**Hand-over after the visit to a regional hosting company**

They rent out computing by the machine, and their air-cooled rooms cannot take the new processors. They need a liquid-cooled compute rack: a cabinet complete with ten servers, which hands the processors' heat to the building's water. Racks are added one at a time, so each must run on its own. With similar customers we expect 300 racks a year.

- **Heat, per server:** 1,000 W from one processor into liquid supplied at 40 °C, which may warm by 12 K at most. Up to 300 W more goes into the room's air, front to rear.
- **Building water:** 30 °C, up to 6 bar, too dirty for servers. The supply hose ends in a DN25 dry-break plug, the return hose in a socket.
- **Power:** 230 V on two feeds, C13 cords.
- **Room:** a floor position 700 mm wide and 1,400 mm deep, reached through doorways 2,250 mm high. They need at least 6U of free 19-inch space (EIA-310) in one piece for switches.
- **Load:** 1,590 kg of equipment when standing, 1,360 kg when rolled into place. The empty cabinet may weigh 200 kg. It must not tip at 10 degrees (IEC 62368-1).
- **Service:** one technician takes out a server without tools while the other nine run. A failed pump or power feed must not stop the rack, and a pump must be changed while it runs.
- **Leaks:** coolant must not reach live electronics, and a leak must be noticed.
- **Rear door:** some sites will add one later, hinged on either side.
- **Cost:** €16,000 works cost a rack without boards, processors and memory, and €40,000 for tooling in all.

We are a sheet-metal and machining firm with welding, turning, milling, cutting, forming and painting. Our suppliers cover castings, extrusions, mouldings, springs, plating, tube work, forgings, rubber, cables, electronics and pipe fittings.

## Design

**What ten hot processors ask for**

A 25% glycol mix carries about 4.0 kJ per litre and kelvin. At 1.5 l/min a server takes up 1,000 / (0.025 × 4,000) = 10 K, inside the 12 K allowed. The rack then needs 15 l/min and moves 10 kW.

Building water may not enter the servers, so a plate exchanger separates two circuits. This also settles the pressure. Our own loop can stay at 3.5 bar while the building's side sees 6.

**Where the cooling unit goes**

A cooling unit beside the racks would serve several of them, but a single rack would then need a second floor position. I put a coolant distribution unit (CDU) into each cabinet. At the top, its joints would hang over ten servers, so it goes to the bottom.

It is 4U high. The pumps' suction line lies at 58 mm and the discharge collector above it at 126 mm, so the collector's top is at 142 mm. A 3U front is only 132.6 mm high.

**Three units for each server**

80 mm fans need a 2U case, 87 mm high. Each server runs in two channel-shaped rails, whose top lip holds its tail down when it is drawn far out. Over the lips a rail is 91.9 mm high, and a 2U pitch gives 88.9, so neighbouring rails would clash.

At a 4U pitch the tenth server would end at 44U. With 6U for switches and 153 mm of frame and feet, the cabinet would stand 2,376 mm high, too tall for the doorway. At 3U the servers end at 35U of 42, and 7U stay free on top.

The depth is 100 mm in front, 760 mm of server and 340 mm for couplings and hose bends. The manifolds stand beside the 19-inch opening, behind the servers, so 600 mm of width is enough.

**Hoses coupled by hand**

Blind-mate couplings would save the technician two grips, but they need floating mounts and close alignment at ten bays. The cost aim decides for UQD04 quick couplings on hoses: one red and one blue to each server, both shutting as they part.

The manifolds are 31.75 mm square stainless tube with a 1.6 mm wall; a flat face suits ten welded barbs. At 3.5 bar the wall bends at its corners with 6 × (0.35 × 30.15² / 12) / 1.6² = 62 MPa. Three times the pressure gives 186 MPa, below the yield of 304 at about 210. At the building's 6 bar the same reserve would need 320 MPa.

Coolant moves at 0.3 m/s in the manifold and at most 1.24 m/s in the 16 mm bores of the main line. Aluminium would be cheaper, but it corrodes in one loop with copper cold plates.

Drips from the servers' couplings would run over the CDU's lid and down to its mains inlets. A folded stainless tray with welded corners, glued to the lid, catches them. It holds 2.4 l, a little more than both manifolds, and a wet cord in it stops the pumps.

**Two pumps, one enough**

Each pump is rated 30 l/min at 1.5 bar, so either carries the loop. Pump, strainer and two dry-break plugs form a module that leaves through the CDU's front. The couplings overlap by 20 mm. M6 × 25 captive screws take hold before they meet, so the screws work against line pressure and valve springs, not the hand. Two 400 W supplies feed the CDU.

The coolant ports are DN19 and the building's DN25, each pair a plug and a socket. No hose fits a wrong port.

**Inside a server**

Four springs of about 180 N press a copper cold plate onto the processor. Its 57 skived fins offer 57 × 2 × 5 × 56 = 31,900 mm². A moulded tray lies under the tubes and joints and is sealed to the plate's underside. Coolant running over the plate's top could still pass its four screw holes, so a 5 mm collar stands round each, inside the spring. A wet cord in the tray cuts that server's power.

Three fans with backflow flaps move the air. 300 W at 15 K needs 17 l/s; I estimate 36 with one fan stopped. Either of two 1,600 W supplies carries the server.

**Drawing one out**

Spring-steel catches snap behind the front uprights. Pressed by thumb, they lie flat on the case, which keeps them from being overbent. A second pair stops the server 300 mm out, by estimate 100 mm before it would overbalance.

**Standing, rolling and tilting**

The frame is welded from folded steel, mostly 2.66 mm thick. A bolted one would ship flat, but its joints would add to the sway.

On an uneven floor two diagonal feet may carry everything: (1,590 + 180) × 9.81 / 2 = 8.68 kN each. Each M12 foot turns in a 12.7 mm plate welded to both flanges of its post, to the side beam and to the deck, which also stiffens the frame sideways.

The castors hang 4.6 mm clear until the feet are wound up. Under 7.6 kN a 104 mm strip of the bare deck would see over 2,000 MPa. A 4.76 mm channel under it brings this to about 138, with the castor's 14 mm trail counted.

Castors that trail inwards carry the rack only 196 mm from its middle. Beside each, a 12.7 mm plate is welded through the side beam as a stop. It hangs 3 mm clear of the floor when the rack rolls, and widens the base to 299 mm. If the whole rack leans on one side, a front stop takes about 980 kg, in line with the beam's web.

**Covers and a later door**

One panel per side would weigh 19 kg, so each side has two of about 9.5 kg. They are 1.21 mm thick. At frame gauge the four would weigh 84 kg instead of 38, and take the cabinet from an estimated 150 to 180 kg up to 196 to 226, against 200.

Hinge blocks on both rear posts and two raised ribs wait for a door.

**Making 300 a year**

Sheet parts are laser-cut or punched, then folded, so they need no press tools of their own. The spring-steel catches are the exception; they are formed on a multi-slide. The frame is MIG-welded and powder-coated; stainless pipework is TIG-welded and passivated, and brazed to the exchanger. Ports are turned from hexagon bar. The drip tray, 3,000 a year, is the one moulding.

We buy couplings, hoses, pumps, exchanger, valves, sensors, fans, supplies, boards, castors, feet and latches.

**Order of assembly**

1. Weld and coat the frame; fit castors, feet, panels and rails.
2. Weld and test the manifolds, bolt them in and fit the hoses.
3. Join and test the CDU's pipework on the bench, lower it into its case, add the pumps, the lid and its tray, and slide the unit in.
4. Slide in the servers, plug in their power supplies from the rear, couple, fill and vent.
5. Screw on the roof.

**Check against the brief**

- **Room:** met. 604 mm over the latches, 1,232 over the ribs, 2,026 over the roof screws, against 700, 1,400 and 2,250.
- **Switch space:** met. 6U are wholly clear; the top rails' lips stand 1.5 mm into the seventh.
- **Empty mass:** estimated at 150 to 180 kg; to be weighed.
- **Standing load:** met by the feet, with about 540 kg on each front foot once they are levelled. If two diagonal feet carry everything, they bear 885 kg each, or 895 with a cabinet of the full 200 kg. Feet for 800 kg would miss that, so they are rated for 1,000. The welded frame is to be proof-loaded.
- **Rolling load:** met on a flat floor, with about 490 kg on each front castor against 550. Missed over a bare step that leaves two diagonal castors loaded, at 770 kg each, so each delivery brings two ramps as wide as the rack, to be taken square. They rise 1 in 35: midway between the castors their crest then stands 425 / 35 = 12 mm high, and the side beams clear 15. The stops beside the castors clear only 3, and reach 20 mm ahead of where the wheels touch, which costs another 20 / 35 = 0.6 mm on the slope. They would strike a lip before the wheels climb it, so the ramps' ends may be 2 mm thick at most, and any higher lip on the way needs a ramp too. With the castors 850 mm apart, a 25 mm sill then adds 1,540 × 1,025 × 25 / 850² / 2 = 27 kg to each front castor; 517 kg is close to 550, so this is to be tested with the full load.
- **10 degrees:** met on its feet when evenly filled. The centre of mass may lie up to 277 / tan 10° = 1,571 mm high, and lies near 1,025. On castors alone the limit would be about 1,110, and an estimated sway of 33 mm at the top with 1,360 kg would use up that margin. There the stops beside the castors meet it by calculation, and the rack grows no wider for doorways. Until they touch, it leans by another 3 / (299 - 196) = 0.029, or 1.7°, and the sway grows to 39 mm. They must then stand 1,025 × tan 11.7° + 39 = 251 mm from the middle, and they stand at 299. How the rack rocks onto them is to be tested with the full load.
- **Coolant rise:** 10 K by calculation. Flow, 40 °C supply and processor temperature are to be tested.
- **Air:** front to rear, met; the flow is to be tested.
- **Building water:** the hose ends match. The exchanger bears 30 bar; the valve's and couplings' ratings are to be confirmed. Dirt could clog valve and exchanger, so a strainer has to go ahead of them.
- **Power:** met. Each server and the CDU have two supplies, one for each feed, with C14 inlets for C13 cords.
- **Server swap without tools:** met: two couplings, the cords and two pairs of catches.
- **Pump or feed failure, pump change:** met by layout, to be tested. The single controller, valve and exchanger remain weak spots.
- **Leaks:** met inside the servers and on the CDU's lid, by collars, trays and cords. Missed behind each server: the return coupling sits right over two network ports, and a leak at its seal would run down into them, so a guard must lead it aside. Inside the CDU a cord notices a leak, but nothing shields the supplies and the controller from a spraying joint; they need a splash guard. Missed on the cabinet's base, where drips from the manifolds and main hoses fall unsensed. Nothing is live there, but castor bolts and a main hose are in a tray's way, so leak cords must notice them. Their course has to be worked out, since the floor plate's slots let drips through and the rear sill lies 46 mm lower than the deck; so has a lead to the controller that lets the CDU be drawn. The relief valve needs a drain line on site.
- **Rear door:** prepared on both sides, to be tested with a door.
- **Cost and tooling:** not costed, so neither €16,000 a rack nor €40,000 for tooling is shown; parts, work and tools have to be priced before release. Hand couplings, folded sheet and a single moulding serve both aims.

The model below still lacks the leak cords on the base, the guards at the network ports and in the CDU, and the building water's strainer, and they hold up its release.

design.py (build123d, millimetres) builds the pieces and their assembly, and ends with product, the parts list, where each made piece names the folder of its shop programs. Its other words: bodies: what moves as one, the first standing still; joins: how the copies of a body hold; joints: a tree, each at 0 in the pose drawn; stops: copies that meet at the end of a range; cables: drawn only; order: each copy with the way it comes from, and how far; show: about six seconds of the product at work; limbs: a latch, tab or flap that bends as part of its piece; carries: the load of its use; yearly: how many are made in a year; spec: the ratings, loads, sizes and flows of such a product; tools: tool points with their payload. Part 1 of 4:

FILE: design.py
"""Liquid-cooled 42U rack: welded cabinet, two manifolds, ten 2U servers and a 4U coolant distribution unit (CDU).

The open rear faces -y. Servers go in from the front.
"""
from math import cos, radians, tan

from build123d import *


# Sheet gauges; bends have an inside radius of one thickness, two in the grooves and four in spring strip
FRAME_T, RAIL_T, LINER_T, SKIN_T = 2.66, 1.9, 1.52, 1.21

# Cabinet
WIDTH, DEPTH, HEIGHT = 600, 1200, 2000
LIFT = 20  # on its feet
POST_W, POST_D = 67, 45
FRONT_POST_W = 50  # clears 19-inch ears
GROOVE_W, GROOVE_D, GROOVE_IN, GROOVE_END = 22, 25.4, 25, 14
STRIKE_W, STRIKE_H, STRIKE_Z = 8, 80, 23
RIB_W, RIB_D, RIB_WALL = 19.05, 31.75, 1.5
BEAM_W, BEAM_H, MIDDLE_H = 35, 90, 104
SILL_H, SILL_BEAD_Y, ANCHOR_X, ANCHOR_Y = 14, (27, 51, 75), (-135, -45, 45, 135), 39
BEAD_L, BEAD_W, BEAD_H = 395, 4, 3
HEADER_W, HEADER_H, HEADER_D, HEADER_BEAD_Y, APRON_H = 420, 39, 110, (41, 67), 115
GLAND_PITCH, GLAND_DROP, GROMMET_DROP, GLAND_D = 127, 82, 94, 20
DECK_Y, DECK_D, DECK_H, DECK_HOLE = 95, 310, 60, (-30, 0, 43)
GUSSET_H, GUSSET_IN = BEAM_H - DECK_H - FRAME_T, 8
FLOOR_W, FLOOR_D, FLOOR_Y, FLOOR_SCREW_X = 320, 114, 175, 150
BRACE_Y, BRACE_H = 835, 60  # it ends above the top rack unit
ROOF_SLOT_X, ROOF_SLOT_Y, ENTRY_X, ENTRY_Y = (200, 262), (435, 830), (225, 285), (120, 200)
ROOF_SCREW_Y, ROOF_SCREW_IN, WASHER_T = (-520, 0, 520), 20, 0.7
FOOT_IN, FOOT_D, FOOT_L, FOOT_PLATE_T, FOOT_PLATE_Z, FOOT_PLATE_PLAY = 23, 28, 135, 12.7, 14, 0.5
CASTOR_X, CASTOR_H, RACE_H, CASTOR_HOLE = 210, 68, 14.5, 13
SADDLE_T, SADDLE_W, SADDLE_H = 4.76, 104, 40
TILT_DROP, TILT_H, TILT_Y = 12.4, 50, (FLOOR_Y - DEPTH / 2, DEPTH / 2 - FLOOR_Y)  # 3 clear of the floor when the rack is on its castors
PANEL_GAP, PANEL_RIM, PANEL_SEAT = 2, 16, 0.32
HOOK_IN, HOOK_W, HOOK_Y, SLOT_W = 19.5, 40, (-320, 320), 2
HANG_GAP, HANG_LIP, HANG_ARM = 6, 5, 12  # an upper panel is lifted by its lip's height to come off
STOP_IN, STOP_Y, STOP_OUT = PANEL_RIM + 0.3, (-270, 270), 12
LATCH_W, LATCH_H, LATCH_IN, CAM_IN, CAM_T = 36, 70, 50, 36, 2.5
CAM_SLOT = ((7, 3.1), (20, 6), (38, 6))  # (distance from the middle, width): it draws the panel home
BOND_Y, BOND_D, BOND_IN, TERMINAL_T, TERMINAL_L = 100, 5, (8.5, 27), 0.8, 17
HINGE_Z, HINGE_W, HINGE_H, HINGE_D, HINGE_WALL, HINGE_IN = (230, 1710), 36, 50, 25, 6, 3
HINGE_HOLES, HINGE_PIN_D, HINGE_PIN_DEPTH, HINGE_TAP = (12, 38), 6, 20, 16
BAR_W, BAR_L, BAR_R, BAR_X, BAR_DROP, HINGE_CLEAR = 15.875, 160, 3, -2.5, 60, 5.5

# EIA-310 19-inch mounting
U, UNITS, U_HOLES, SQUARE = 44.45, 42, (6.35, 22.225, 38.1), 9.5
OPENING, HOLE_SPAN, EAR_SPAN, U_GAP = 450, 465.1, 482.6, 0.8
U_MARGIN, UPRIGHT_D, FRONT_Y, UPRIGHT_SPAN = 12, 40, 1100, 736.6
RAIL_X, RAIL_SHELF, RAIL_TAB, RAIL_TAB_IN = 220.5, 25, 22, 10
RAIL_GAP, RAIL_SHOULDER, FRONT_SHOULDER, REAR_SHOULDER = 2, 9.2, 1.5, 6  # the rear end floats 2 each way along its screws
CLINCH_HOLE, M6_CLEAR, M6_COLLAR = 8.7, 7, 2
RETAINER_D, RETAINER_H, CAPTIVE_L = 8, 14, 12  # captive screws
PUMP_SCREW_L = 25  # it takes hold before the pump's couplings meet, and lets go after they have parted

# Servers
BAYS, BAY_PITCH, FIRST_U = 10, 3 * U, 6
CASE_W, SERVER_Y, SERVER_H, SERVER_LIP, SERVER_LID_X = 437, 340, 87, 12, 52
SERVER_STOP = 300  # drawn out so far, a second pair of catches stops it
LID_SCREW_DROP, LID_COLLAR = 7.2, 1.2  # the drop is in thicknesses of the wall
LID_TONGUE, LID_PLAY, LID_HOLE = 6, 0.2, 4
PORT_X, PORT_Z = 17, 58
IO_X, IO_Z = (-182, 0), (9, 37)
PSU_X, PSU_W, PSU_H, PSU_L = (72, 153), 73.5, 40, 185  # CRPS
PSU_PLAY, PSU_LATCH_L, PSU_LATCH_Z, CARD_W, CARD_LEAD = 0.3, 46, (10, 30), 60, 1.5
CAGE_Y, CAGE_TAB, CAGE_TAB_Y = (2.5, 180), 12, (25, 160)
VENT, VENT_PITCH, VENT_X, VENT_TOP, VENT_COLUMNS, VENT_ROWS = 5, 6.4, 122, 70.5, 26, (5, 4)
FAN_X, FAN, FAN_D, FLAP_D, FAN_HOLES = (-110, 0, 110), 80, 38, 12, 71.5  # 80 mm fan frame
HANDLE_X, HANDLE_SPAN, HANDLE_D, HANDLE_OUT, HANDLE_BEND, HANDLE_HOLE = 195, 64, 6.35, 34, 1.5, 6.65
CATCH_T, CATCH_W, CATCH_ROOT, CATCH_SCREW_Y, CATCH_END, CATCH_LEAN = 0.76, 24, -70, -78, -101, 3.1
TONGUE_W, TONGUE_Y, TONGUE_ROOM, PRONG_W, PRONG_Y, PRONG_OUT, CATCH_GAP = 11, 18, 5.4, 5.5, -16, 8.5, 0.9
PEG_Y, PEG_D, PEG_H = -96, 4, 0.7
FLOOR_BEAD, FLOOR_BEAD_Y = (410, 8, 3), (205, 290, 375, 425, 530, 660)  # length, width and height
RUNNER_L, RUNNER_W = 150, 20
STANDOFF_D, STANDOFF_H, BOARD_T, BOARD_PILOT = 10, 4, 1.6, 2.3
BOARD_HOLES = [(-190, 60), (10, 120), (-60, 340), (60, 460), (-190, 600), (190, 600)]
BOARD_RESTS = [(190, 230), (-190, 340), (60, 340), (-60, 460)]
CHIP_Y, SOCKET_H, CHIP_H = 400, 4, 4
PLATE_W, PLATE_L, PLATE_T, COVER_T, PLATE_CLEAR = 88.9, 101.6, 3.5, 9, 5.5
PLATE_SCREWS = [(x, y) for x in (-37.5, 37.5) for y in (-35, 35)]
PLATE_COLLAR_D, PLATE_COLLAR_H = 7.4, 5  # they stand inside the springs
FIN_T, FIN_PITCH, FIN_H, FINS, FIN_L = 0.4, 1, 5, 57, 56
POCKET_W, POCKET_L, POCKET_R, PLENUM_Y = 58, 86, 4.5, 35.5
TUBE_D, TUBE_WALL, TUBE_R = 9.525, 0.8, 19.05
SPRING_D, SPRING_WIRE, SPRING_L, SPRING_FREE = 12, 2, 16, 20.5  # 180 N each
DRIP_T, DRIP_TOP, DRIP_DRAFT, GUTTER_W, GUTTER_Y, LEDGE_Y, PAN_W, PAN_L = 2, 44.5, 2, 64, 4.5, 34, 116, 136
CORD_W, CORD_H = 5, 1.5

# Manifolds and hoses
MANIFOLD, MANIFOLD_WALL, MANIFOLD_L, MANIFOLD_Y, MANIFOLD_Z = 31.75, 1.6, 1415, 165, 188
BRANCH_Z, BRANCH_HOLE = 104, 8.1
DRAIN_Z, CARRIER_W, STRIP_W, STRIP_SCREW_Y = 80, 100, 58, 30
HOSE_D, HOSE_BORE, MAIN_D, MAIN_BORE = 13, 8, 27, 19
BARB = dict(d=HOSE_BORE, bore=6, collar=12, seat=5, length=23, spigot=1.6)
MAIN_BARB = dict(d=MAIN_BORE, bore=16, collar=24.5, seat=5, length=35, spigot=1.6)
# ISO 9974 ports: a stud end's seal lies on the flat face, which the case's wall must not overtop
PORT_BOSS = dict(across=22.225, length=30, spigot=19, lip=LINER_T + 0.15, thread=14, pitch=1.5, stud=12, tap=14.5, bore=8, socket=9.6)
MAIN_BOSS = dict(across=38.1, length=42, spigot=33, lip=LINER_T + 0.15, thread=27, pitch=2, stud=16, tap=19, bore=16, socket=19.5)
SQUEEZE = 0.15  # of a hose's wall under a clamp or ferrule
SOCKET_DEPTH = 8  # of a tube in its boss
COUPLING_L, MAIN_COUPLING_L, MATED_L = 68, 92, 56
MAIN_NOSE, WATER_NOSE = 25, 32  # DN19 for the coolant and DN25 for the building's water, so that neither fits the other

# CDU: ports are (x, z) on its rear wall
CDU_Y, CDU_H, CDU_LIP, CDU_LID_X = 215, 175.5, 16, 160
CDU_STOP = 250  # drawn out so far, two catches stop it
RETURN, WATER_OUT, SUPPLY, WATER_IN = (-180, 77), (-107, 104), (70, 126), (129, 39)
WALL_HOLE_X, WALL_HOLE_Z = (-195, -123, -90, 58), 20
GRIP_X, GRIP_Z, GRIP_SPAN, GRIP_D, GRIP_TAP = -47, 57, 180, 9.525, 12
PIPE_D, PIPE_WALL, PIPE_R, PIPE_LEAD, PIPE_GRIP, STUB_L = 19.05, 1.5, 57, 60, 15, 35
EXCHANGER_X, EXCHANGER_Z, EXCHANGER_Y, EXCHANGER_RIM, VALVE_L = (-165, 115), (58, 98), (320, 490), 16.5, 80
TANK_X, TANK_D, TANK_WALL, TANK_L, TANK_FOOT, TANK_DRAIN = -20, 76.2, 2, 310, 26, 31
BEARER_W, BEARER_H, BEARER_L, BEARER_SCREW_Y = 76, 12, 412, 24
COLLECTOR_X, COLLECTOR_AHEAD, SENSOR_X, SERVICE_X = (-181, 212), 32, -90, 185
PUMP_X, PUMP_D, PUMP_BAY, PUMP_PLAY, GUIDE_Y, GUIDE_H, GUIDE_TOP = (-118, 118), 76, 80, 0.3, 610, 12, 90
PUMP_PLATE_W, PUMP_PLATE_Z, PUMP_WINDOW_Z, PUMP_HANDLE_Z = 116, (2, 168), (3, 154), 125
PUMP_SCREW_X, PUMP_SCREW_Z, MOTOR_SCREW_X = 50, 85, 24
VESSEL_X, SUCTION_SENSOR_X, STRAINER_L = 0, -60, 70
MAINS_X, MAINS_Z, MAINS_L, MAINS_SCREW_X, CDU_EARTH = 187, (72, 128), 200, 19, (140, 230)
CONTROLLER_W, CONTROLLER_D, DISPLAY_W, DISPLAY_H = 124, 45, 90, 70
SENSOR_D, SENSOR_L, NECK_HOLE, NECK_PLAY = 22, 44, 16, 0.2
LID_TRAY_W, LID_TRAY_Y, LID_TRAY_H, LEAD_HOLE, LEAD_Y = 380, (-20, 150), 40, 10, 810  # the tray passes between the rails' lips

# Sizes that follow
SIDE_X, INNER_X, GROOVE_X = WIDTH / 2, WIDTH / 2 - BEAM_W, WIDTH / 2 - GROOVE_IN
SPAN, FRONT_SPAN = WIDTH - 2 * POST_W, WIDTH - 2 * FRONT_POST_W
LINER_Y = GROOVE_D + LINER_T
FOOT_Y = (LINER_Y + DECK_Y) / 2
PANEL_L, PANEL_H = DEPTH - 2 * (POST_D + PANEL_GAP), (HEIGHT - MIDDLE_H) / 2 - BEAM_H - PANEL_GAP
UPRIGHT_L = UNITS * U + 2 * U_MARGIN
UPRIGHT_Z = LIFT + DECK_H + UPRIGHT_L / 2
RAIL_L = UPRIGHT_SPAN - 2 * RAIL_T - RAIL_GAP
FRONT_H = {units: units * U - U_GAP for units in (2, 4)}
RAIL_SCREW_Z, EAR_SCREW_Z = U_HOLES[1] - U_GAP / 2, U_HOLES[2] - U_GAP / 2
CDU_Z = LIFT + DECK_H + U_MARGIN + U_GAP / 2
SERVER_Z = [CDU_Z + FIRST_U * U + bay * BAY_PITCH for bay in range(BAYS)]
SERVER_L, CDU_L = FRONT_Y - SERVER_Y, FRONT_Y - CDU_Y
BOARD_Z = SKIN_T + STANDOFF_H
CHIP_Z = BOARD_Z + BOARD_T + SOCKET_H
PLATE_Z = CHIP_Z + CHIP_H
COVER_TOP = PLATE_Z + PLATE_T + COVER_T
MANIFOLD_X = INNER_X - FRAME_T - RAIL_T - MANIFOLD / 2
CARRIER_HOLES = [step * BAY_PITCH for step in range(-6, 7)]
STRIP_HOLES = [step * 2 * BAY_PITCH for step in range(6)]
TANK_Y = EXCHANGER_Y[1] + PIPE_GRIP + TANK_D / 2
TANK_Z, BEARER_TOP = EXCHANGER_Z[0], LINER_T + BEARER_H
TANK_SCREW_X = TANK_L / 2 + TANK_FOOT - 9
NECK_D, NECK_L, TANK_BOSS_L = NECK_HOLE - NECK_PLAY, SOCKET_DEPTH + TANK_WALL, PORT_BOSS["length"] + TANK_WALL
COLLECTOR_Y = TANK_Y + COLLECTOR_AHEAD
SUCTION_OUT = 2 * PIPE_GRIP - SOCKET_DEPTH + MAIN_BOSS["length"]  # from the tank's shell to the face of a pump's port
PUMP_Y = TANK_Y + TANK_D / 2 + SUCTION_OUT + MATED_L
STRAINER_Y = COLLECTOR_Y + MANIFOLD / 2 + MAIN_BOSS["length"] + MATED_L
PUMP_OUTLET, PUMP_L = STRAINER_Y + STRAINER_L - PUMP_Y, CDU_L + RAIL_T - PUMP_Y

DRILL_POINT = 0.3  # of its diameter
LOW = (Align.CENTER, Align.CENTER, Align.MIN)
CUT = Mode.SUBTRACT
REAR, FRONT, RIGHT, LEFT, DOWN = Rot(90, 0, 0), Rot(-90, 0, 0), Rot(0, 90, 0), Rot(0, -90, 0), Rot(180, 0, 0)  # where a piece's +z points
ABOUT, FLIP = Rot(0, 0, 180), Rot(0, 180, 0)


# Features that many pieces share

def block(x, y, z, mode=Mode.ADD):
    """A box between two values on each axis; a single value is a width about the axis."""
    spans = [sorted(span) if isinstance(span, tuple) else (-span / 2, span / 2) for span in (x, y, z)]
    with Locations(tuple(low for low, high in spans)):
        Box(*(high - low for low, high in spans), align=Align.MIN, mode=mode)


def pin(d, start, end, mode=Mode.ADD):
    """A cylinder along z."""
    with Locations((0, 0, start)):
        Cylinder(d / 2, end - start, align=LOW, mode=mode)


def hexagon(across, start, end, mode=Mode.ADD):
    with BuildSketch(Plane.XY.offset(start)) as section:
        RegularPolygon(across / 2, 6, major_radius=False)
    extrude(section.sketch, end - start, mode=mode)


def turned(*profile, mode=Mode.ADD):
    """A closed profile of (diameter, z), revolved about z."""
    with BuildSketch(Plane.XZ) as section:
        with BuildLine():
            Polyline(*[(d / 2, z) for d, z in profile], close=True)
        make_face()
    revolve(section.sketch, Axis.Z, mode=mode)


def fold(plane, t, span, *middle_line, inside=1):
    """Bent sheet: its section on a plane, over a span of the third axis."""
    start, end = span if isinstance(span, tuple) else (-span / 2, span / 2)
    axis = Vector(*map(abs, plane.z_dir))
    with BuildSketch(Plane(axis * start, plane.x_dir, plane.z_dir)) as section:
        with BuildLine():
            FilletPolyline(*middle_line, radius=(inside + 0.5) * t)
        trace(line_width=t)
    extrude(section.sketch, end - start, dir=axis)


def emboss(t, length, width, height):
    """A round-ended bead or boss, pressed toward +z out of sheet whose raised face is z = 0."""
    with BuildPart() as form:
        with BuildSketch():
            SlotOverall(length + 2 * height, width + 2 * height) if length > width else Circle(width / 2 + height)
        extrude(amount=height, taper=45)
    add(form.part)
    add(Pos(0, 0, -t) * form.part, mode=CUT)


def collar(t, thread, height):
    """A drawn and tapped collar on sheet whose raised face is z = 0."""
    pin(thread + t, 0, height)
    pin(thread, -t, height, CUT)


def peg(t):
    """A half-sheared peg on sheet whose raised face is z = 0."""
    pin(PEG_D, 0, PEG_H)
    pin(PEG_D, -t, PEG_H - t, CUT)


def tube_along(path, d, bore):
    with BuildPart() as tube:
        with BuildSketch(Plane(path @ 0, z_dir=path % 0)):
            Circle(d / 2)
            if bore:
                Circle(bore / 2, mode=CUT)
        sweep(path=path)
    return tube.part


def bent(points, radius, d, wall=None):
    with BuildLine() as path:
        FilletPolyline(*points, radius=radius)
    return tube_along(path.wire(), d, wall and d - 2 * wall)


def sleeve(d, bore, length):
    with BuildPart() as part:
        pin(d, 0, length)
        pin(bore, 0, length, CUT)
    return part.part


# Welded frame

def make_post(width):
    t = FRAME_T
    with BuildPart() as post:
        fold(Plane.XY, t, HEIGHT, (-t / 2, POST_D), (-t / 2, t / 2), (t / 2 - width, t / 2), (t / 2 - width, POST_D))
        with Locations((-GROOVE_IN, 0)):
            block(GROOVE_W, (0, t), HEIGHT - 2 * GROOVE_END, CUT)
    return post.part


def make_groove_liner():
    x, y = (GROOVE_W + LINER_T) / 2, GROOVE_D + LINER_T / 2
    with BuildPart() as liner:
        fold(Plane.XY, LINER_T, HEIGHT, (-x, FRAME_T), (-x, y), (x, y), (x, FRAME_T), inside=2)
        with Locations((0, y, STRIKE_Z)):  # for a door's latch
            block(STRIKE_W, LINER_T, STRIKE_H, CUT)
        with Locations([Pos(0, LINER_Y, z + hole - HEIGHT / 2) * REAR for z in HINGE_Z for hole in HINGE_HOLES]):
            pin(HINGE_CLEAR, 0, LINER_T, CUT)
    return liner.part


def box_tube(w, h, wall, length):
    with BuildPart() as tube:
        with BuildSketch():
            RectangleRounded(w, h, 2 * wall)
            RectangleRounded(w - 2 * wall, h - 2 * wall, wall, mode=CUT)
        extrude(amount=length)
    return tube.part


def make_sealing_rib():
    return box_tube(RIB_W, RIB_D, RIB_WALL, HEIGHT)


def beam(height):
    """A channel between two posts; its flanges run on into the posts, up to the groove liners."""
    t = FRAME_T
    with BuildPart() as channel:
        fold(Plane.XZ, t, DEPTH - 2 * POST_D, (-BEAM_W, t / 2), (-t / 2, t / 2), (-t / 2, height - t / 2), (-BEAM_W, height - t / 2))
        with Locations((0, 0, 0), (0, 0, height - t)):
            block((-BEAM_W, -3 * t), DEPTH - 2 * LINER_Y, (0, t))
    return channel.part


def make_base_beam():
    with BuildPart() as part:
        add(beam(BEAM_H))
        with Locations([(-HOOK_IN, y, BEAM_H) for y in HOOK_Y]):
            block(SLOT_W, HOOK_W + 2, (-FRAME_T, 0), CUT)
        for end in (-1, 1):  # the feet wind up past the flange
            block((-BEAM_W, -3 * FRAME_T), (end * (DEPTH / 2 - FOOT_Y - FOOT_D / 2 - 1), end * DEPTH / 2), (0, FRAME_T), CUT)
        with Locations([(0, y) for y in TILT_Y]):
            block((-BEAM_W, -3 * FRAME_T), FOOT_PLATE_T + 0.3, (0, FRAME_T), CUT)
        with Locations((-FOOT_IN, 0, BEAM_H)), GridLocations(0, DEPTH - 2 * FOOT_Y, 1, 2):  # their studs stand through the top flange
            pin(16, -FRAME_T, 0, CUT)
    return part.part


def make_tilt_stop():
    """Stands through a base beam's lower flange (z = 0) and is welded to the web; it keeps the rack from tipping off its castors."""
    with BuildPart() as stop:
        block((-BEAM_W, -FRAME_T), FOOT_PLATE_T, (-TILT_DROP, TILT_H))
        block((-BEAM_W, -1), FOOT_PLATE_T, (-TILT_DROP, 0))
        block((-3 * FRAME_T - 0.2, 0), FOOT_PLATE_T, (-0.2, 3 * FRAME_T), CUT)
    return stop.part

def make_middle_beam():
    with BuildPart() as part:
        add(beam(MIDDLE_H))
        with BuildSketch():  # for the latches' cams
            with BuildLine():
                edge = [(width / 2, -y) for y, width in CAM_SLOT[::-1]] + [(width / 2, y) for y, width in CAM_SLOT]
                Polyline(*[(side * x - HOOK_IN, side * y) for side in (1, -1) for x, y in edge], close=True)
            make_face()
        extrude(amount=MIDDLE_H, dir=(0, 0, 1), mode=CUT)
        with Locations(BEAM_STUDS):
            pin(BOND_D, 0, FRAME_T, CUT)
        with Locations([(0, y) for y in STOP_Y]):
            block((-BEAM_W, -STOP_IN), FRAME_T + 0.3, (0, MIDDLE_H), CUT)
    return part.part


BEAM_STUDS = [Pos(-BOND_IN[1], BOND_Y, 0), Pos(-BOND_IN[1], -BOND_Y, MIDDLE_H) * DOWN]


def make_panel_stop():
    """Stands through the middle beam; the rims of both side panels shut against it."""
    with BuildPart() as stop:
        block((-BEAM_W, -STOP_IN), FRAME_T, (-STOP_OUT, MIDDLE_H + STOP_OUT))
    return stop.part


def make_panel_hanger():
    """Hangs from the top beam (z = 0); an upper panel's rim lies on its nose, with the hook's lip in the notch."""
    nose = -PANEL_SEAT - HANG_GAP - SKIN_T
    notch = nose - HANG_LIP - 1
    with BuildPart() as hanger:
        block((-BEAM_W, -9), FRAME_T, (notch - HANG_ARM, nose))
        block((-BEAM_W, -HOOK_IN - 1), FRAME_T, (nose, 0))
        block((-HOOK_IN - 1, 2 - HOOK_IN), FRAME_T, (notch, nose), CUT)
    return hanger.part


def make_top_beam():
    with BuildPart() as part:
        add(beam(BEAM_H))
        with Locations([(-ROOF_SCREW_IN, y, BEAM_H) for y in ROOF_SCREW_Y]):
            pin(CLINCH_HOLE, -FRAME_T, 0, CUT)
        for end in (-1, 1):
            block((-BEAM_W, ENTRY_X[1] - SIDE_X), tuple(end * (DEPTH / 2 - y) for y in ENTRY_Y), (BEAM_H - FRAME_T, BEAM_H), CUT)
    return part.part


def make_deck():
    t, y = FRAME_T, FLOOR_Y - DECK_Y
    with BuildPart() as deck:
        fold(Plane.YZ, t, WIDTH - 2 * t, (t / 2, 6), (t / 2, DECK_H - t / 2), (DECK_D - t / 2, DECK_H - t / 2), (DECK_D - t / 2, 6))
        with Locations((0, y, DECK_H)):
            block(FLOOR_W - 44, FLOOR_D - 20, (-t, 0), CUT)
            with GridLocations(2 * FLOOR_SCREW_X, 0, 2, 1):
                pin(CLINCH_HOLE, -t, 0, CUT)
            with GridLocations(2 * CASTOR_X, 0, 2, 1):
                pin(CASTOR_HOLE, -t, 0, CUT)
        with Locations(Pos(DECK_HOLE) * FRONT):
            pin(M6_CLEAR, 0, t, CUT)
    return deck.part

def make_castor_saddle():
    """A channel under the deck (z = 0), which takes a castor's load to the deck's two flanges."""
    t, x = SADDLE_T, (SADDLE_W - SADDLE_T) / 2
    with BuildPart() as saddle:
        fold(Plane.XZ, t, (2 * FRAME_T, DECK_D - 2 * FRAME_T), (-x, -SADDLE_H), (-x, -t / 2), (x, -t / 2), (x, -SADDLE_H))
        with GridLocations(2 * x, 0, 2, 1):
            block(t, (FRAME_T + 0.2, DECK_D - FRAME_T - 0.2), (-SADDLE_H, -3 * t))
        with Locations((0, FLOOR_Y - DECK_Y)):
            pin(CASTOR_HOLE, -t, 0, CUT)
    return saddle.part


def make_foot_plate(post_w):
    """Welded to both flanges of its post, to the base beam and to the deck, so that the frame does not sway sideways."""
    with BuildPart() as plate:
        block((FOOT_IN - post_w + FRAME_T + FOOT_PLATE_PLAY, FOOT_IN - FRAME_T), DECK_Y - LINER_Y, (0, FOOT_PLATE_T))
        Hole(6)
    return plate.part


def make_sill(span):
    t = RAIL_T
    with BuildPart() as sill:
        fold(Plane.YZ, t, span, (t / 2, 0), (t / 2, SILL_H - t / 2), (DECK_Y - t / 2, SILL_H - t / 2), (DECK_Y - t / 2, 0))
        with Locations(SILL_BEADS):
            emboss(t, BEAD_L, BEAD_W, BEAD_H)
        with Locations([(x, ANCHOR_Y, SILL_H) for x in ANCHOR_X]):
            pin(6, -t, 0, CUT)
    return sill.part


SILL_BEADS = [Pos(0, y, SILL_H) for y in SILL_BEAD_Y]


def header(span, apron):
    """Hangs from z = 0: top flange, slotted face, beaded soffit and, at the rear, an apron for cable glands."""
    t, band = RAIL_T, GROOVE_END
    line = [(30, -t / 2), (t / 2, -t / 2), (t / 2, t / 2 - HEADER_H), (HEADER_D + t / 2, t / 2 - HEADER_H)]
    with BuildPart() as part:
        fold(Plane.YZ, t, span, *line, *[(HEADER_D + t / 2, -APRON_H)] * apron)
        for side in (-1, 1):
            block((side * HEADER_W / 2, side * span), (0, HEADER_D + t), (-APRON_H, -band), CUT)
        block(HEADER_W - 30, (0, t), (-band - 11, -band), CUT)
        block(5, (0, 30), (-8, 0), CUT)
        with Locations(HEADER_BEADS):
            emboss(t, BEAD_L, BEAD_W, BEAD_H)
        if apron:
            with Locations([place * FRONT for place in GLANDS + GROMMETS]):
                pin(GLAND_D + 0.4, 0, t, CUT)
    return part.part


HEADER_BEADS = [Pos(0, y, -HEADER_H) * DOWN for y in HEADER_BEAD_Y]
GLANDS = [Pos(step * GLAND_PITCH, HEADER_D, -GLAND_DROP) for step in (-1, 0, 1)]
GROMMETS = [Pos(step * GLAND_PITCH, HEADER_D, -GROMMET_DROP) for step in (-0.5, 0.5)]


def make_rear_header():
    return header(SPAN, True)


def make_front_header():
    return header(FRONT_SPAN, False)


def make_roof_brace():
    t = FRAME_T
    with BuildPart() as brace:
        fold(Plane.YZ, t, 2 * INNER_X, (BEAM_W, -t / 2), (t / 2, -t / 2), (t / 2, t / 2 - BRACE_H), (BEAM_W, t / 2 - BRACE_H))
        block(WIDTH - 2 * t, (0, t), (3 * t - BRACE_H, -3 * t))
        with Locations(Pos(0, 0, -BRACE_H / 2) * FRONT):  # for the earth stud
            pin(6, 0, t, CUT)
    return brace.part


def make_upright():
    t = RAIL_T
    with BuildPart() as upright:
        fold(Plane.XY, t, UPRIGHT_L, (OPENING / 2 - INNER_X, t / 2), (-t / 2, t / 2), (-t / 2, UPRIGHT_D))
        with Locations([(HOLE_SPAN / 2 - INNER_X, t / 2, (unit - UNITS / 2) * U + z) for unit in range(UNITS) for z in U_HOLES]):
            Box(SQUARE, t, SQUARE, mode=CUT)
    return upright.part


def make_gusset():
    """Stands in a side beam and takes an upright's load to the beam's web."""
    with BuildPart() as gusset:
        with BuildSketch(Plane.XZ) as outline:
            Rectangle(BEAM_W - FRAME_T, GUSSET_H, align=(Align.MIN, Align.MIN))
            chamfer(outline.vertices().group_by(Axis.X)[-1], 3)
        extrude(amount=FRAME_T / 2, both=True)
    return gusset.part


def make_manifold_carrier():
    t = FRAME_T
    with BuildPart() as carrier:
        fold(Plane.XY, t, UPRIGHT_L, (-t / 2, -20), (-t / 2, CARRIER_W - 20), (-22, CARRIER_W - 20))
        with Locations([Pos(0, STRIP_SCREW_Y, z) * LEFT for z in CARRIER_HOLES]):
            pin(CLINCH_HOLE, 0, t, CUT)
    return carrier.part


# Covers and fittings of the cabinet

def make_side_panel(hung):
    """A shallow pan with two hooks at one edge and a latch at the other. A lower panel's hooks stand in the base beam;
    an upper panel lies the other way up, and its hooks turn back to hang on the hangers."""
    t, y, low, top = SKIN_T, (PANEL_L - SKIN_T) / 2, hung * HANG_GAP + SKIN_T / 2, PANEL_H - SKIN_T / 2
    tip = low + t / 2 + HANG_LIP if hung else -9
    with BuildPart() as panel:
        fold(Plane.XZ, t, PANEL_L - 6 * t, (-PANEL_RIM, low), (-t / 2, low), (-t / 2, top), (-PANEL_RIM, top))
        fold(Plane.XY, t, (low + 2.5 * t, top - 2.5 * t), (-PANEL_RIM, -y), (-t / 2, -y), (-t / 2, y), (-PANEL_RIM, y))
        for hook in HOOK_Y:
            fold(Plane.XZ, t, (hook - HOOK_W / 2, hook + HOOK_W / 2), (-PANEL_RIM + 1, low), (-HOOK_IN, low), (-HOOK_IN, tip))
        with Locations((0, 0, PANEL_H - LATCH_IN)):
            block((-t, 0), LATCH_W - 6, LATCH_H - 8, CUT)
        with Locations(PANEL_STUD):
            pin(BOND_D, 0, t, CUT)
    return panel.part


PANEL_STUD = Pos(-BOND_IN[0], BOND_Y, PANEL_H) * DOWN


def make_latch_housing():
    """Snap-in cup; the panel's face is z = 0, the cam's axis the origin, +y the way the cam points."""
    with BuildPart() as housing:
        with Locations((0, CAM_IN - LATCH_IN)):
            with BuildSketch(Pos(0, CAM_IN - LATCH_IN)):
                RectangleRounded(LATCH_W, LATCH_H, 5)
            extrude(amount=2)
            block(LATCH_W - 6.2, LATCH_H - 8.2, (-10, 0))
            block(LATCH_W - 5, 16, (-SKIN_T - 1.5, -SKIN_T))
            block(LATCH_W - 9, LATCH_H - 11, (-8, 2), CUT)
        pin(20.2, -10, 0, CUT)
    return housing.part


def make_latch_cam():
    with BuildPart() as cam:
        pin(20, -HOOK_IN, -5)
        block(4, 19, (-5, 1.5))
        block(14, (0, CAM_IN + 10), (-HOOK_IN - CAM_T / 2, -HOOK_IN + CAM_T / 2))
    return cam.part


def make_roof():
    with BuildPart() as roof:
        with BuildSketch():
            RectangleRounded(WIDTH - 8, DEPTH - 8, 3)
            for xs, ys in ((ROOF_SLOT_X, ROOF_SLOT_Y), (ENTRY_X, ENTRY_Y)):
                with Locations([(side * sum(xs) / 2, (sum(ys) - DEPTH) / 2) for side in (-1, 1)]):
                    RectangleRounded(xs[1] - xs[0], ys[1] - ys[0], 3, mode=CUT)
            with Locations(ROOF_SCREWS):
                Circle(M6_CLEAR / 2 + 0.25, mode=CUT)
        extrude(amount=LINER_T)
    return roof.part


ROOF_SCREWS = [(side * (SIDE_X - ROOF_SCREW_IN), y) for side in (1, -1) for y in ROOF_SCREW_Y]


def make_floor_plate():
    with BuildPart() as plate:
        with BuildSketch():
            Rectangle(FLOOR_W, FLOOR_D)
            with GridLocations(38, 60, 7, 2):
                SlotOverall(18, 3, mode=CUT)
            with GridLocations(38, 0, 6, 1):
                SlotOverall(18, 3, mode=CUT)
            with GridLocations(2 * FLOOR_SCREW_X, 0, 2, 1):
                Circle(M6_CLEAR / 2, mode=CUT)
        extrude(amount=SKIN_T)
    return plate.part


def make_hinge_bar():
    """Fills the inner side of a post's groove behind a hinge block."""
    with BuildPart() as bar:
        with Locations((BAR_X, 0)):
            block(BAR_W, GROOVE_D, (-BAR_DROP, BAR_L - BAR_DROP))
        fillet(bar.edges().filter_by(Axis.Z), BAR_R)
        with Locations(BAR_HOLES):
            Hole(HINGE_CLEAR / 2)
    return bar.part


BAR_HOLES = [Pos(0, -GROOVE_D / 2, z) * REAR for z in HINGE_HOLES]


def hinge_outline(side):
    """(x, z) about the middle of the groove: a block for a door's pin, and a guard above its outer edge."""
    outer = GROOVE_IN - HINGE_IN
    inner, wall = outer - HINGE_W, outer - HINGE_WALL
    return [(side * x, z) for x, z in ((inner, 0), (outer, 0), (outer, 2 * HINGE_H), (wall, 2 * HINGE_H), (wall, HINGE_H), (inner, HINGE_H))]


def hinge_pin_at(side):
    return (side * 8.5, 8 - HINGE_D, HINGE_H)


def make_hinge_block(side):
    with BuildPart() as hinge:
        with BuildSketch(Plane.XZ) as outline:
            with BuildLine():
                Polyline(*hinge_outline(side), close=True)
            make_face()
            fillet(outline.vertices().sort_by_distance((*hinge_outline(side)[4], 0))[0], 4)  # cutter's radius
            fillet([outline.vertices().sort_by_distance((*corner, 0))[0] for corner in hinge_outline(side)[:4] + hinge_outline(side)[5:]], 2)
        extrude(amount=HINGE_D, dir=(0, -1, 0))
        with Locations([Pos(0, 0, z) * REAR for z in HINGE_HOLES]):
            pin(5, 0, HINGE_TAP, CUT)
            pin(4.2, 0, HINGE_TAP + 3, CUT)
        with Locations(hinge_pin_at(side)):
            pin(HINGE_PIN_D, -HINGE_PIN_DEPTH, 0, CUT)
        with Locations(Pos(hinge_pin_at(side)) * Pos(0, 0, -HINGE_PIN_DEPTH) * DOWN):
            Cone(HINGE_PIN_D / 2, 0, DRILL_POINT * HINGE_PIN_D, align=LOW, mode=CUT)
    return hinge.part


def make_rail(units, stop):
    """A channel about its middle height, whose top lip holds a drawn unit down. Its guide face is x = 0, its front tabs
    lie behind the upright at y = 0, and the unit's catches run in a slot. Turned over, it serves the other side."""
    t, z = RAIL_T, (FRONT_H[units] + RAIL_T) / 2
    with BuildPart() as rail:
        fold(Plane.XZ, t, (3 * t - RAIL_L, -3 * t), (-RAIL_SHELF, -z), (t / 2, -z), (t / 2, z), (-RAIL_SHELF, z))
        fold(Plane.XY, t, FRONT_H[units] - 2 * RAIL_TAB_IN, (RAIL_TAB, t / 2 - RAIL_L), (t / 2, t / 2 - RAIL_L), (t / 2, -t / 2), (RAIL_TAB, -t / 2))
        block((0, RAIL_TAB), (CATCH_END - stop - 5, 0), CATCH_W + 2, CUT)
        with Locations(rail_collars(units)):
            collar(t, 6, M6_COLLAR)
    return rail.part


def rail_holes(units, y, way, z=RAIL_SCREW_Z):
    return [Pos(HOLE_SPAN / 2 - RAIL_X, y, side * (FRONT_H[units] / 2 - z)) * way for side in (-1, 1)]


def rail_collars(units):
    ears = rail_holes(units, -RAIL_T, REAR, EAR_SCREW_Z) if units > 2 else []
    return rail_holes(units, -RAIL_T, REAR) + rail_holes(units, RAIL_T - RAIL_L, FRONT) + ears


def make_rail_screw(shoulder):
    """Its shoulder centres the rail in an upright's square hole."""
    with BuildPart() as screw:
        add(make_screw(6, shoulder + 7, 12, 3))
        pin(RAIL_SHOULDER, -shoulder, 0)
    return screw.part


def make_foot():
    """Wound from above, by a hexagon key in its stud."""
    with BuildPart() as foot:
        turned((0, 0), (FOOT_D, 0), (FOOT_D, 3), (18, 5), (0, 5))
        hexagon(17, 5, 11)
        pin(12, 11, FOOT_L)
        hexagon(6, FOOT_L - 8, FOOT_L, CUT)
    return foot.part


def make_castor_race():
    with BuildPart() as race:
        pin(56, -RACE_H, 0)
        Hole(6)
    return race.part


def make_castor_wheel():
    with BuildPart() as wheel:
        pin(52, -RACE_H - 3, -RACE_H)
        block(8, (-10, 24), (25 - CASTOR_H - 8, -RACE_H - 3))
        with Locations(Pos(0, 14, 25 - CASTOR_H) * RIGHT):
            pin(50, -22, -5)
            pin(50, 5, 22)
            pin(10, -5, 5)
    return wheel.part


def make_castor_bolt():
    with BuildPart() as bolt:
        pin(12, -20, 0)
        hexagon(18, 0, 7.5)
    return bolt.part


def make_gland():
    with BuildPart() as gland:
        turned((0, -9), (GLAND_D, -9), (GLAND_D, 18), (23, 18), (21, 22), (15, 24), (0, 24))
        hexagon(26, 0, 4)
        hexagon(24, 9, 18)
        pin(11, -9, 24, CUT)
    return gland.part


def make_grommet():
    d, t = GLAND_D + 0.4, RAIL_T
    with BuildPart() as grommet:
        turned((0, 2.5), (22, 2.5), (26, 0), (d, 0), (d, -t), (22, -t), (19, -t - 2), (16, -t - 2), (16, 1), (0, 1))
    return grommet.part


def make_nut(thread, across, height):
    with BuildPart() as nut:
        hexagon(across, 0, height)
        pin(thread, 0, height, CUT)
    return nut.part


def make_lock_nut(thread, across, height, total):
    with BuildPart() as nut:
        hexagon(across, 0, height)
        pin(across - 0.6, height, total)
        pin(thread, 0, total, CUT)
    return nut.part


def make_clinch_nut():
    with BuildPart() as nut:
        turned((6, -0.9), (CLINCH_HOLE, -0.9), (CLINCH_HOLE, 0), (11, 0), (11, 4), (6, 4))
    return nut.part


def make_screw(d, length, head, height):
    with BuildPart() as screw:
        turned((0, -length), (d, -length), (d, 0), (head, 0), (head, 0.45 * height), (0.62 * head, height), (0, height))
    return screw.part


def make_cap_screw():
    with BuildPart() as screw:
        pin(5, -40, 0)
        pin(8.5, 0, 5)
    return screw.part


def make_retainer():
    """A captive screw's ferrule; its shank is pressed into a panel whose face is z = 0."""
    shank, lead = RETAINER_D + 0.06, 0.5
    with BuildPart() as retainer:
        turned((6.2, -RAIL_T), (shank - 2 * lead, -RAIL_T), (shank, lead - RAIL_T), (shank, 0), (11, 0), (11, RETAINER_H), (6.2, RETAINER_H))
    return retainer.part


def make_captive_screw(length):
    with BuildPart() as screw:
        pin(6, -length, RETAINER_H)
        pin(14, RETAINER_H, RETAINER_H + 8)
    return screw.part


def make_stud(d, length):  # self-clinching
    with BuildPart() as stud:
        pin(d, 0, length)
    return stud.part


def make_ring_terminal():
    with BuildPart() as terminal:
        pin(9.5, 0, TERMINAL_T)
        block((-TERMINAL_L, 0), 4, (0, TERMINAL_T))
        with Locations(Pos(0, 0, 2.4) * LEFT):
            pin(4.2, 8, TERMINAL_L)
        Hole(2.65)
    return terminal.part


# Manifolds

def make_manifold_tube():
    with BuildPart() as tube:
        add(box_tube(MANIFOLD, MANIFOLD, MANIFOLD_WALL, MANIFOLD_L))
        with Locations(BRANCHES):
            pin(BRANCH_HOLE, -MANIFOLD_WALL, 0, CUT)
        with Locations(DRAIN):
            pin(PORT_BOSS["bore"], -MANIFOLD_WALL, 0, CUT)
    return tube.part


BRANCHES = [Pos(MANIFOLD / 2, 0, BRANCH_Z + bay * BAY_PITCH) * RIGHT for bay in range(BAYS)]
DRAIN = Pos(0, MANIFOLD / 2, DRAIN_Z) * FRONT


def make_cap(hole):
    with BuildPart() as cap:
        with BuildSketch():
            RectangleRounded(MANIFOLD, MANIFOLD, 2 * MANIFOLD_WALL)
            if hole:
                Circle(hole / 2, mode=CUT)
        extrude(amount=FRAME_T)
    return cap.part


CAP_HOLES = {"Top cap": PORT_BOSS["bore"], "Bottom cap": MAIN_BORE + 0.2, "Blank cap": 0}


def make_manifold_strip():
    with BuildPart() as strip:
        block(RAIL_T, (-14, STRIP_W - 14), (-14, STRIP_HOLES[-1] + 14))
        with Locations([Pos(0, STRIP_SCREW_Y, z) * RIGHT for z in STRIP_HOLES]):
            Hole(M6_CLEAR / 2)
    return strip.part


def barb_profile(size):
    """(diameter, z) from the tip, over two ridges, to the collar that is welded on at z = 0."""
    d, collar, seat, length = size["d"], size["collar"], size["seat"], size["length"]
    ridges = [point for tip in (length, length - 4.5) for point in ((d, tip - 0.6), (d + 0.8, tip - 3.6), (d + 0.8, tip - 4), (d, tip - 4.5))]
    return [(d - 0.6, length), *ridges, (d, seat), (collar - 0.6, seat), (collar, seat - 0.3), (collar, 0)]


def make_barb(size):
    with BuildPart() as barb:
        turned((size["bore"], size["length"]), *barb_profile(size), (size["d"], 0), (size["d"], -size["spigot"]), (size["bore"], -size["spigot"]))
    return barb.part


def make_boss(size):
    """A threaded port at z = 0, with a spigot for a case's wall, and a tube's socket at the far end."""
    length, lip, tap, thread, bore = size["length"], size["lip"], size["tap"], size["thread"], size["bore"]
    core, floor = thread - size["pitch"], tap + 2.5 * size["pitch"]
    with BuildPart() as boss:
        hexagon(size["across"], -length, -lip)  # held by a spanner while a stud end is tightened
        pin(size["spigot"], -lip, 0)
        turned((0, 0), (thread, 0), (thread, -tap), (core, -tap), (core, -floor), (bore, -floor - (core - bore) / 2 * tan(radians(20))),
               (bore, SOCKET_DEPTH - length), (size["socket"], SOCKET_DEPTH - length), (size["socket"], -length), (0, -length), mode=CUT)
    return boss.part


def make_port_valve(d, height):
    """Air vent, drain, relief valve or sensor on an M14 stud end; drawn shut."""
    with BuildPart() as valve:
        pin(PORT_BOSS["thread"], -PORT_BOSS["stud"], 0)
        turned((0, 6), (d, 6), (d, height - 10), (d - 4, height - 8), (9, height - 8), (9, height), (0, height))
        hexagon(19, 0, 6)
    return valve.part


def make_manifold_drain():
    """Its swivelling nozzle points into the rack, clear of the frame; drawn shut."""
    with BuildPart() as valve:
        add(make_port_valve(16, 28))
        with Locations(Pos(0, 0, 12) * RIGHT):
            pin(9, 0, 24)
    return valve.part


def make_keeper(size, count):
    """Welded inside a case's wall, round the hexagons of one or two bosses, so that they cannot turn."""
    across, pitch = size["across"] + 0.3, 2 * PORT_X
    with BuildPart() as keeper:
        with BuildSketch():
            RectangleRounded(across + 6 + (count - 1) * pitch, round(across / cos(radians(30))) + 6, 2)
            with GridLocations(pitch, 0, count, 1):
                RegularPolygon(across / 2, 6, major_radius=False, rotation=30, mode=CUT)
        extrude(amount=FRAME_T)
    return keeper.part

def hose(start, leaving, controls, end, arriving, d, bore, grip):
    """Straight over the barb at each end, and a free curve between."""
    first, last = Vector(start) + Vector(leaving).normalized() * grip, Vector(end) - Vector(arriving).normalized() * grip
    with BuildLine() as path:
        Line(start, first)
        Bezier(first, first + leaving, *controls, last - arriving, last)
        Line(last, end)
    return tube_along(path.wire(), d, bore)


def make_branch_hose(side):
    """About its server's origin: the return (side -1) sags to the left, the supply (side 1) rises to the right."""
    z = LIFT + MANIFOLD_Z + BRANCH_Z - SERVER_Z[0] + (side > 0) * BAY_PITCH
    end = (side * (MANIFOLD_X - MANIFOLD / 2 - BARB["seat"]), MANIFOLD_Y - SERVER_Y, z)
    return hose((side * PORT_X, -COUPLING_L, PORT_Z), (0, -85, 0), [], end, (side * 90, 0, 0), HOSE_D, HOSE_BORE, 19)


def make_main_hose(side):
    """About the CDU's origin, from its port to the foot of a manifold."""
    x, z = SUPPLY if side > 0 else RETURN
    foot = LIFT + MANIFOLD_Z - FRAME_T - MAIN_BARB["seat"] - CDU_Z + (side > 0) * BAY_PITCH
    out, controls, up = (80, [(200, -225, 165), (195, -130, 90)], 90) if side > 0 else (65, [(-245, -205, -28), (-240, -65, -25)], 30)  # radius 40 or more
    end = (side * MANIFOLD_X, MANIFOLD_Y - CDU_Y, foot)
    return hose((x, -MAIN_COUPLING_L, z), (0, -out, 0), controls, end, (0, 0, up), MAIN_D, MAIN_BORE, 31)


def squeezed(d, bore):
    return d - SQUEEZE * (d - bore)


def make_hose_clamp(d, bore, width):
    return sleeve(squeezed(d, bore) + 1.4, squeezed(d, bore), width)

def make_coupling(plug, on_hose):
    """One half of a UQD04 coupling, its valve drawn open; the server's wall is z = 0, the hose begins at COUPLING_L."""
    with BuildPart() as half:
        if plug:
            turned((0, 6), (15.4, 6), (15.4, 12.3), (11.4, 12.3), (11.4, 16.5), (15.4, 17), (15.4, 19), (11.07, 21.9), (11.07, 37), (9.6, 38), (0, 38))
        else:
            turned((17, 8.6), (23, 8.6), (24, 9.6), (24, 14), (22, 16), (22, 28), (24, 30), (24, 34), (19, 35), (19, 62), (0, 62),
                   (0, 38.1), (11.14, 38.1), (11.14, 22.4), (15.5, 19.4), (15.5, 10))
        if plug == on_hose:
            mirror(about=Plane.XY.offset(COUPLING_L / 2), mode=Mode.REPLACE)
        if on_hose:
            hexagon(19, COUPLING_L - 6, COUPLING_L)
            pin(HOSE_D + 2.5, COUPLING_L, COUPLING_L + 12)
            pin(squeezed(HOSE_D, HOSE_BORE), COUPLING_L, COUPLING_L + 12, CUT)
            pin(HOSE_BORE, COUPLING_L, COUPLING_L + 18)
        else:
            hexagon(22, 0, 6)
            pin(PORT_BOSS["thread"], -PORT_BOSS["stud"], 0)
        Hole(3.2)
    return half.part


def make_main_coupling(plug, on_hose, n=MAIN_NOSE):
    """One half of a dry-break coupling whose nose is n across, its valve drawn open; the port's face is z = 0."""
    end, ferrule = MAIN_COUPLING_L, squeezed(MAIN_D, MAIN_BORE)
    with BuildPart() as half:
        if plug:
            turned((0, 9), (n, 9), (n, 14), (n - 3, 15), (n - 3, 18), (n, 19), (n, 28), (n - 3, 30), (0, 30))
        else:
            turned((n + 4, 10), (n + 12, 10), (n + 13, 11), (n + 13, 20), (n + 10, 22), (n + 10, 36), (n + 13, 38), (n + 13, 45), (n + 6, MATED_L - 9),
                   (0, MATED_L - 9), (0, 30.1), (n + 0.1, 30.1), (n + 0.1, 12))
        if plug == on_hose:
            mirror(about=Plane.XY.offset(MATED_L / 2), mode=Mode.REPLACE)
        if on_hose:
            pin(MAIN_D + 4, MATED_L - 9, end + 14)
            pin(ferrule, end, end + 14, CUT)
            pin(MAIN_BORE, end, end + 28)
        else:
            pin(MAIN_BOSS["thread"], -MAIN_BOSS["stud"], 0)
            turned((0, 0), (50, 0), (50, 2), (46, 4), (0, 4))
            hexagon(n + 7, 4, 9)
        Hole(8)
    return half.part


# Cases of servers and CDU: the rear wall's face is y = 0, the underside z = 0

def tray(t, length, height, collars, catches):
    x, top = (CASE_W - t) / 2, height - 3 * t
    with BuildPart() as part:
        fold(Plane.XZ, t, (3 * t, length), (-x, top), (-x, t / 2), (x, t / 2), (x, top))
        fold(Plane.YZ, t, CASE_W - 6 * t, (length, t / 2), (t / 2, t / 2), (t / 2, top))
        with Locations(collars + catch_collars(t, length, catches)):
            collar(t, 3, LID_COLLAR)
        with Locations(catch_pegs(length, catches)):
            peg(t)
    return part.part


def lid_collars(t, height, lid_x):
    return [Pos(side * lid_x, t, height - LID_SCREW_DROP * t) * FRONT for side in (-1, 1)]


def catch_places(units, *backs):
    """A pair of catches at each distance behind the front."""
    return [Pos(0, -back, FRONT_H[units] / 2) * turn * Pos(CASE_W / 2, 0, 0) for back in backs for turn in (Rot(0, 0, 0), FLIP)]


def catch_collars(t, length, catches):
    return [catch * Pos(-t, length + CATCH_SCREW_Y, 0) * LEFT for catch in catches]


def catch_pegs(length, catches):
    return [catch * Pos(0, length + PEG_Y, 0) * RIGHT for catch in catches]


SERVER_COLLARS, CDU_COLLARS = lid_collars(SKIN_T, SERVER_H, SERVER_LID_X), lid_collars(LINER_T, CDU_H, CDU_LID_X)
SERVER_CATCHES, CDU_CATCHES = catch_places(2, 0, SERVER_STOP), catch_places(4, CDU_STOP)
LID_X = (CASE_W + SKIN_T) / 2 + LID_PLAY


def lid(t, length, height, lip, collars):
    """Two tongues enter the front; two screws hold the rear lip."""
    x, top, s, end = LID_X, height - SKIN_T / 2, SKIN_T, length - 0.5
    with BuildPart() as part:
        fold(Plane.XZ, s, (2 * s, end), (-x, height - lip), (-x, top), (x, top), (x, height - lip))
        fold(Plane.YZ, s, CASE_W - 4 * s, (end, top), (-s / 2, top), (-s / 2, height - lip))
        with Locations((0, 0, height - lip)), GridLocations(2 * x, 0, 2, 1):
            block(s, (end, length + RAIL_T), (0, LID_TONGUE))
        with Locations(collars):
            pin(LID_HOLE, -t - s, -t, CUT)
    return part.part


def front(units, tongue_z):  # 19-inch panel
    """Its face, about the middle of the lower edge; the ears clear the heads of the rails' screws."""
    height = FRONT_H[units]
    with BuildSketch() as face:
        Rectangle(EAR_SPAN, height, align=(Align.CENTER, Align.MIN))
        with Locations((0, height / 2)), GridLocations(HOLE_SPAN, height - 2 * RAIL_SCREW_Z, 2, 2):
            Circle(6.8, mode=CUT)
        with Locations((0, EAR_SCREW_Z)), GridLocations(HOLE_SPAN, 0, 2, 1):
            Circle(RETAINER_D / 2, mode=CUT) if units > 2 else SlotOverall(10, M6_CLEAR, mode=CUT)
        with Locations((0, height / 2)), GridLocations(2 * HANDLE_X, HANDLE_SPAN, 2, 2):
            Circle(HANDLE_HOLE / 2, mode=CUT)
        with Locations((0, tongue_z + LID_TONGUE / 2)), GridLocations(2 * LID_X, 0, 2, 1):
            Rectangle(SLOT_W, LID_TONGUE + 0.8, mode=CUT)
    return face.sketch


def handle_points(span, out):
    return [(-span / 2, 0, 0), (-span / 2, 0, out), (span / 2, 0, out), (span / 2, 0, 0)]


def make_handle():
    return bent(handle_points(HANDLE_SPAN, HANDLE_OUT), HANDLE_BEND * HANDLE_D, HANDLE_D)


# Server

def make_server_tray():
    t = SKIN_T
    with BuildPart() as part:
        add(tray(t, SERVER_L, SERVER_H, SERVER_COLLARS, SERVER_CATCHES))
        block(IO_X, (0, t), IO_Z, CUT)
        with Locations([(x, 0, BOARD_Z) for x in PSU_X]):
            block((-PSU_W / 2 - 0.4, PSU_W / 2 + 2.25), (0, t), (0, PSU_H + 0.5), CUT)
        with Locations([Pos(side * PORT_X, 0, PORT_Z) * FRONT for side in (-1, 1)]):
            pin(PORT_BOSS["spigot"] + 0.3, 0, t, CUT)
        with Locations([(x, y, t) for x, y in BOARD_HOLES + BOARD_RESTS]):
            emboss(t, STANDOFF_D, STANDOFF_D, STANDOFF_H)
        with Locations(BOARD_HOLES):
            pin(BOARD_PILOT, 0, BOARD_Z, CUT)
        with Locations(FLOOR_BEADS):
            emboss(t, *FLOOR_BEAD)
        with Locations(RUNNERS):
            emboss(t, RUNNER_L, RUNNER_W, STANDOFF_H)
        with Locations([(x, 0) for x in PSU_X]), Locations(CAGE_TABS):
            block(t + 0.2, CAGE_TAB + 0.2, (0, t), CUT)
        with BuildSketch(Plane.XZ):
            for side, rows in zip((-1, 1), VENT_ROWS):
                with Locations((side * VENT_X, VENT_TOP - (rows - 1) * VENT_PITCH / 2)), GridLocations(VENT_PITCH, VENT_PITCH, VENT_COLUMNS, rows):
                    Rectangle(VENT, VENT)
        extrude(amount=-t, mode=CUT)
    return part.part


FLOOR_BEADS = [Pos(0, y, SKIN_T) for y in FLOOR_BEAD_Y]
RUNNERS = [Pos(x, PSU_L / 2, SKIN_T) * Rot(0, 0, 90) for x in PSU_X]
CAGE_X = (PSU_W + SKIN_T) / 2 + PSU_PLAY
CAGE_TABS = [(side * CAGE_X, y) for side in (-1, 1) for y in CAGE_TAB_Y]
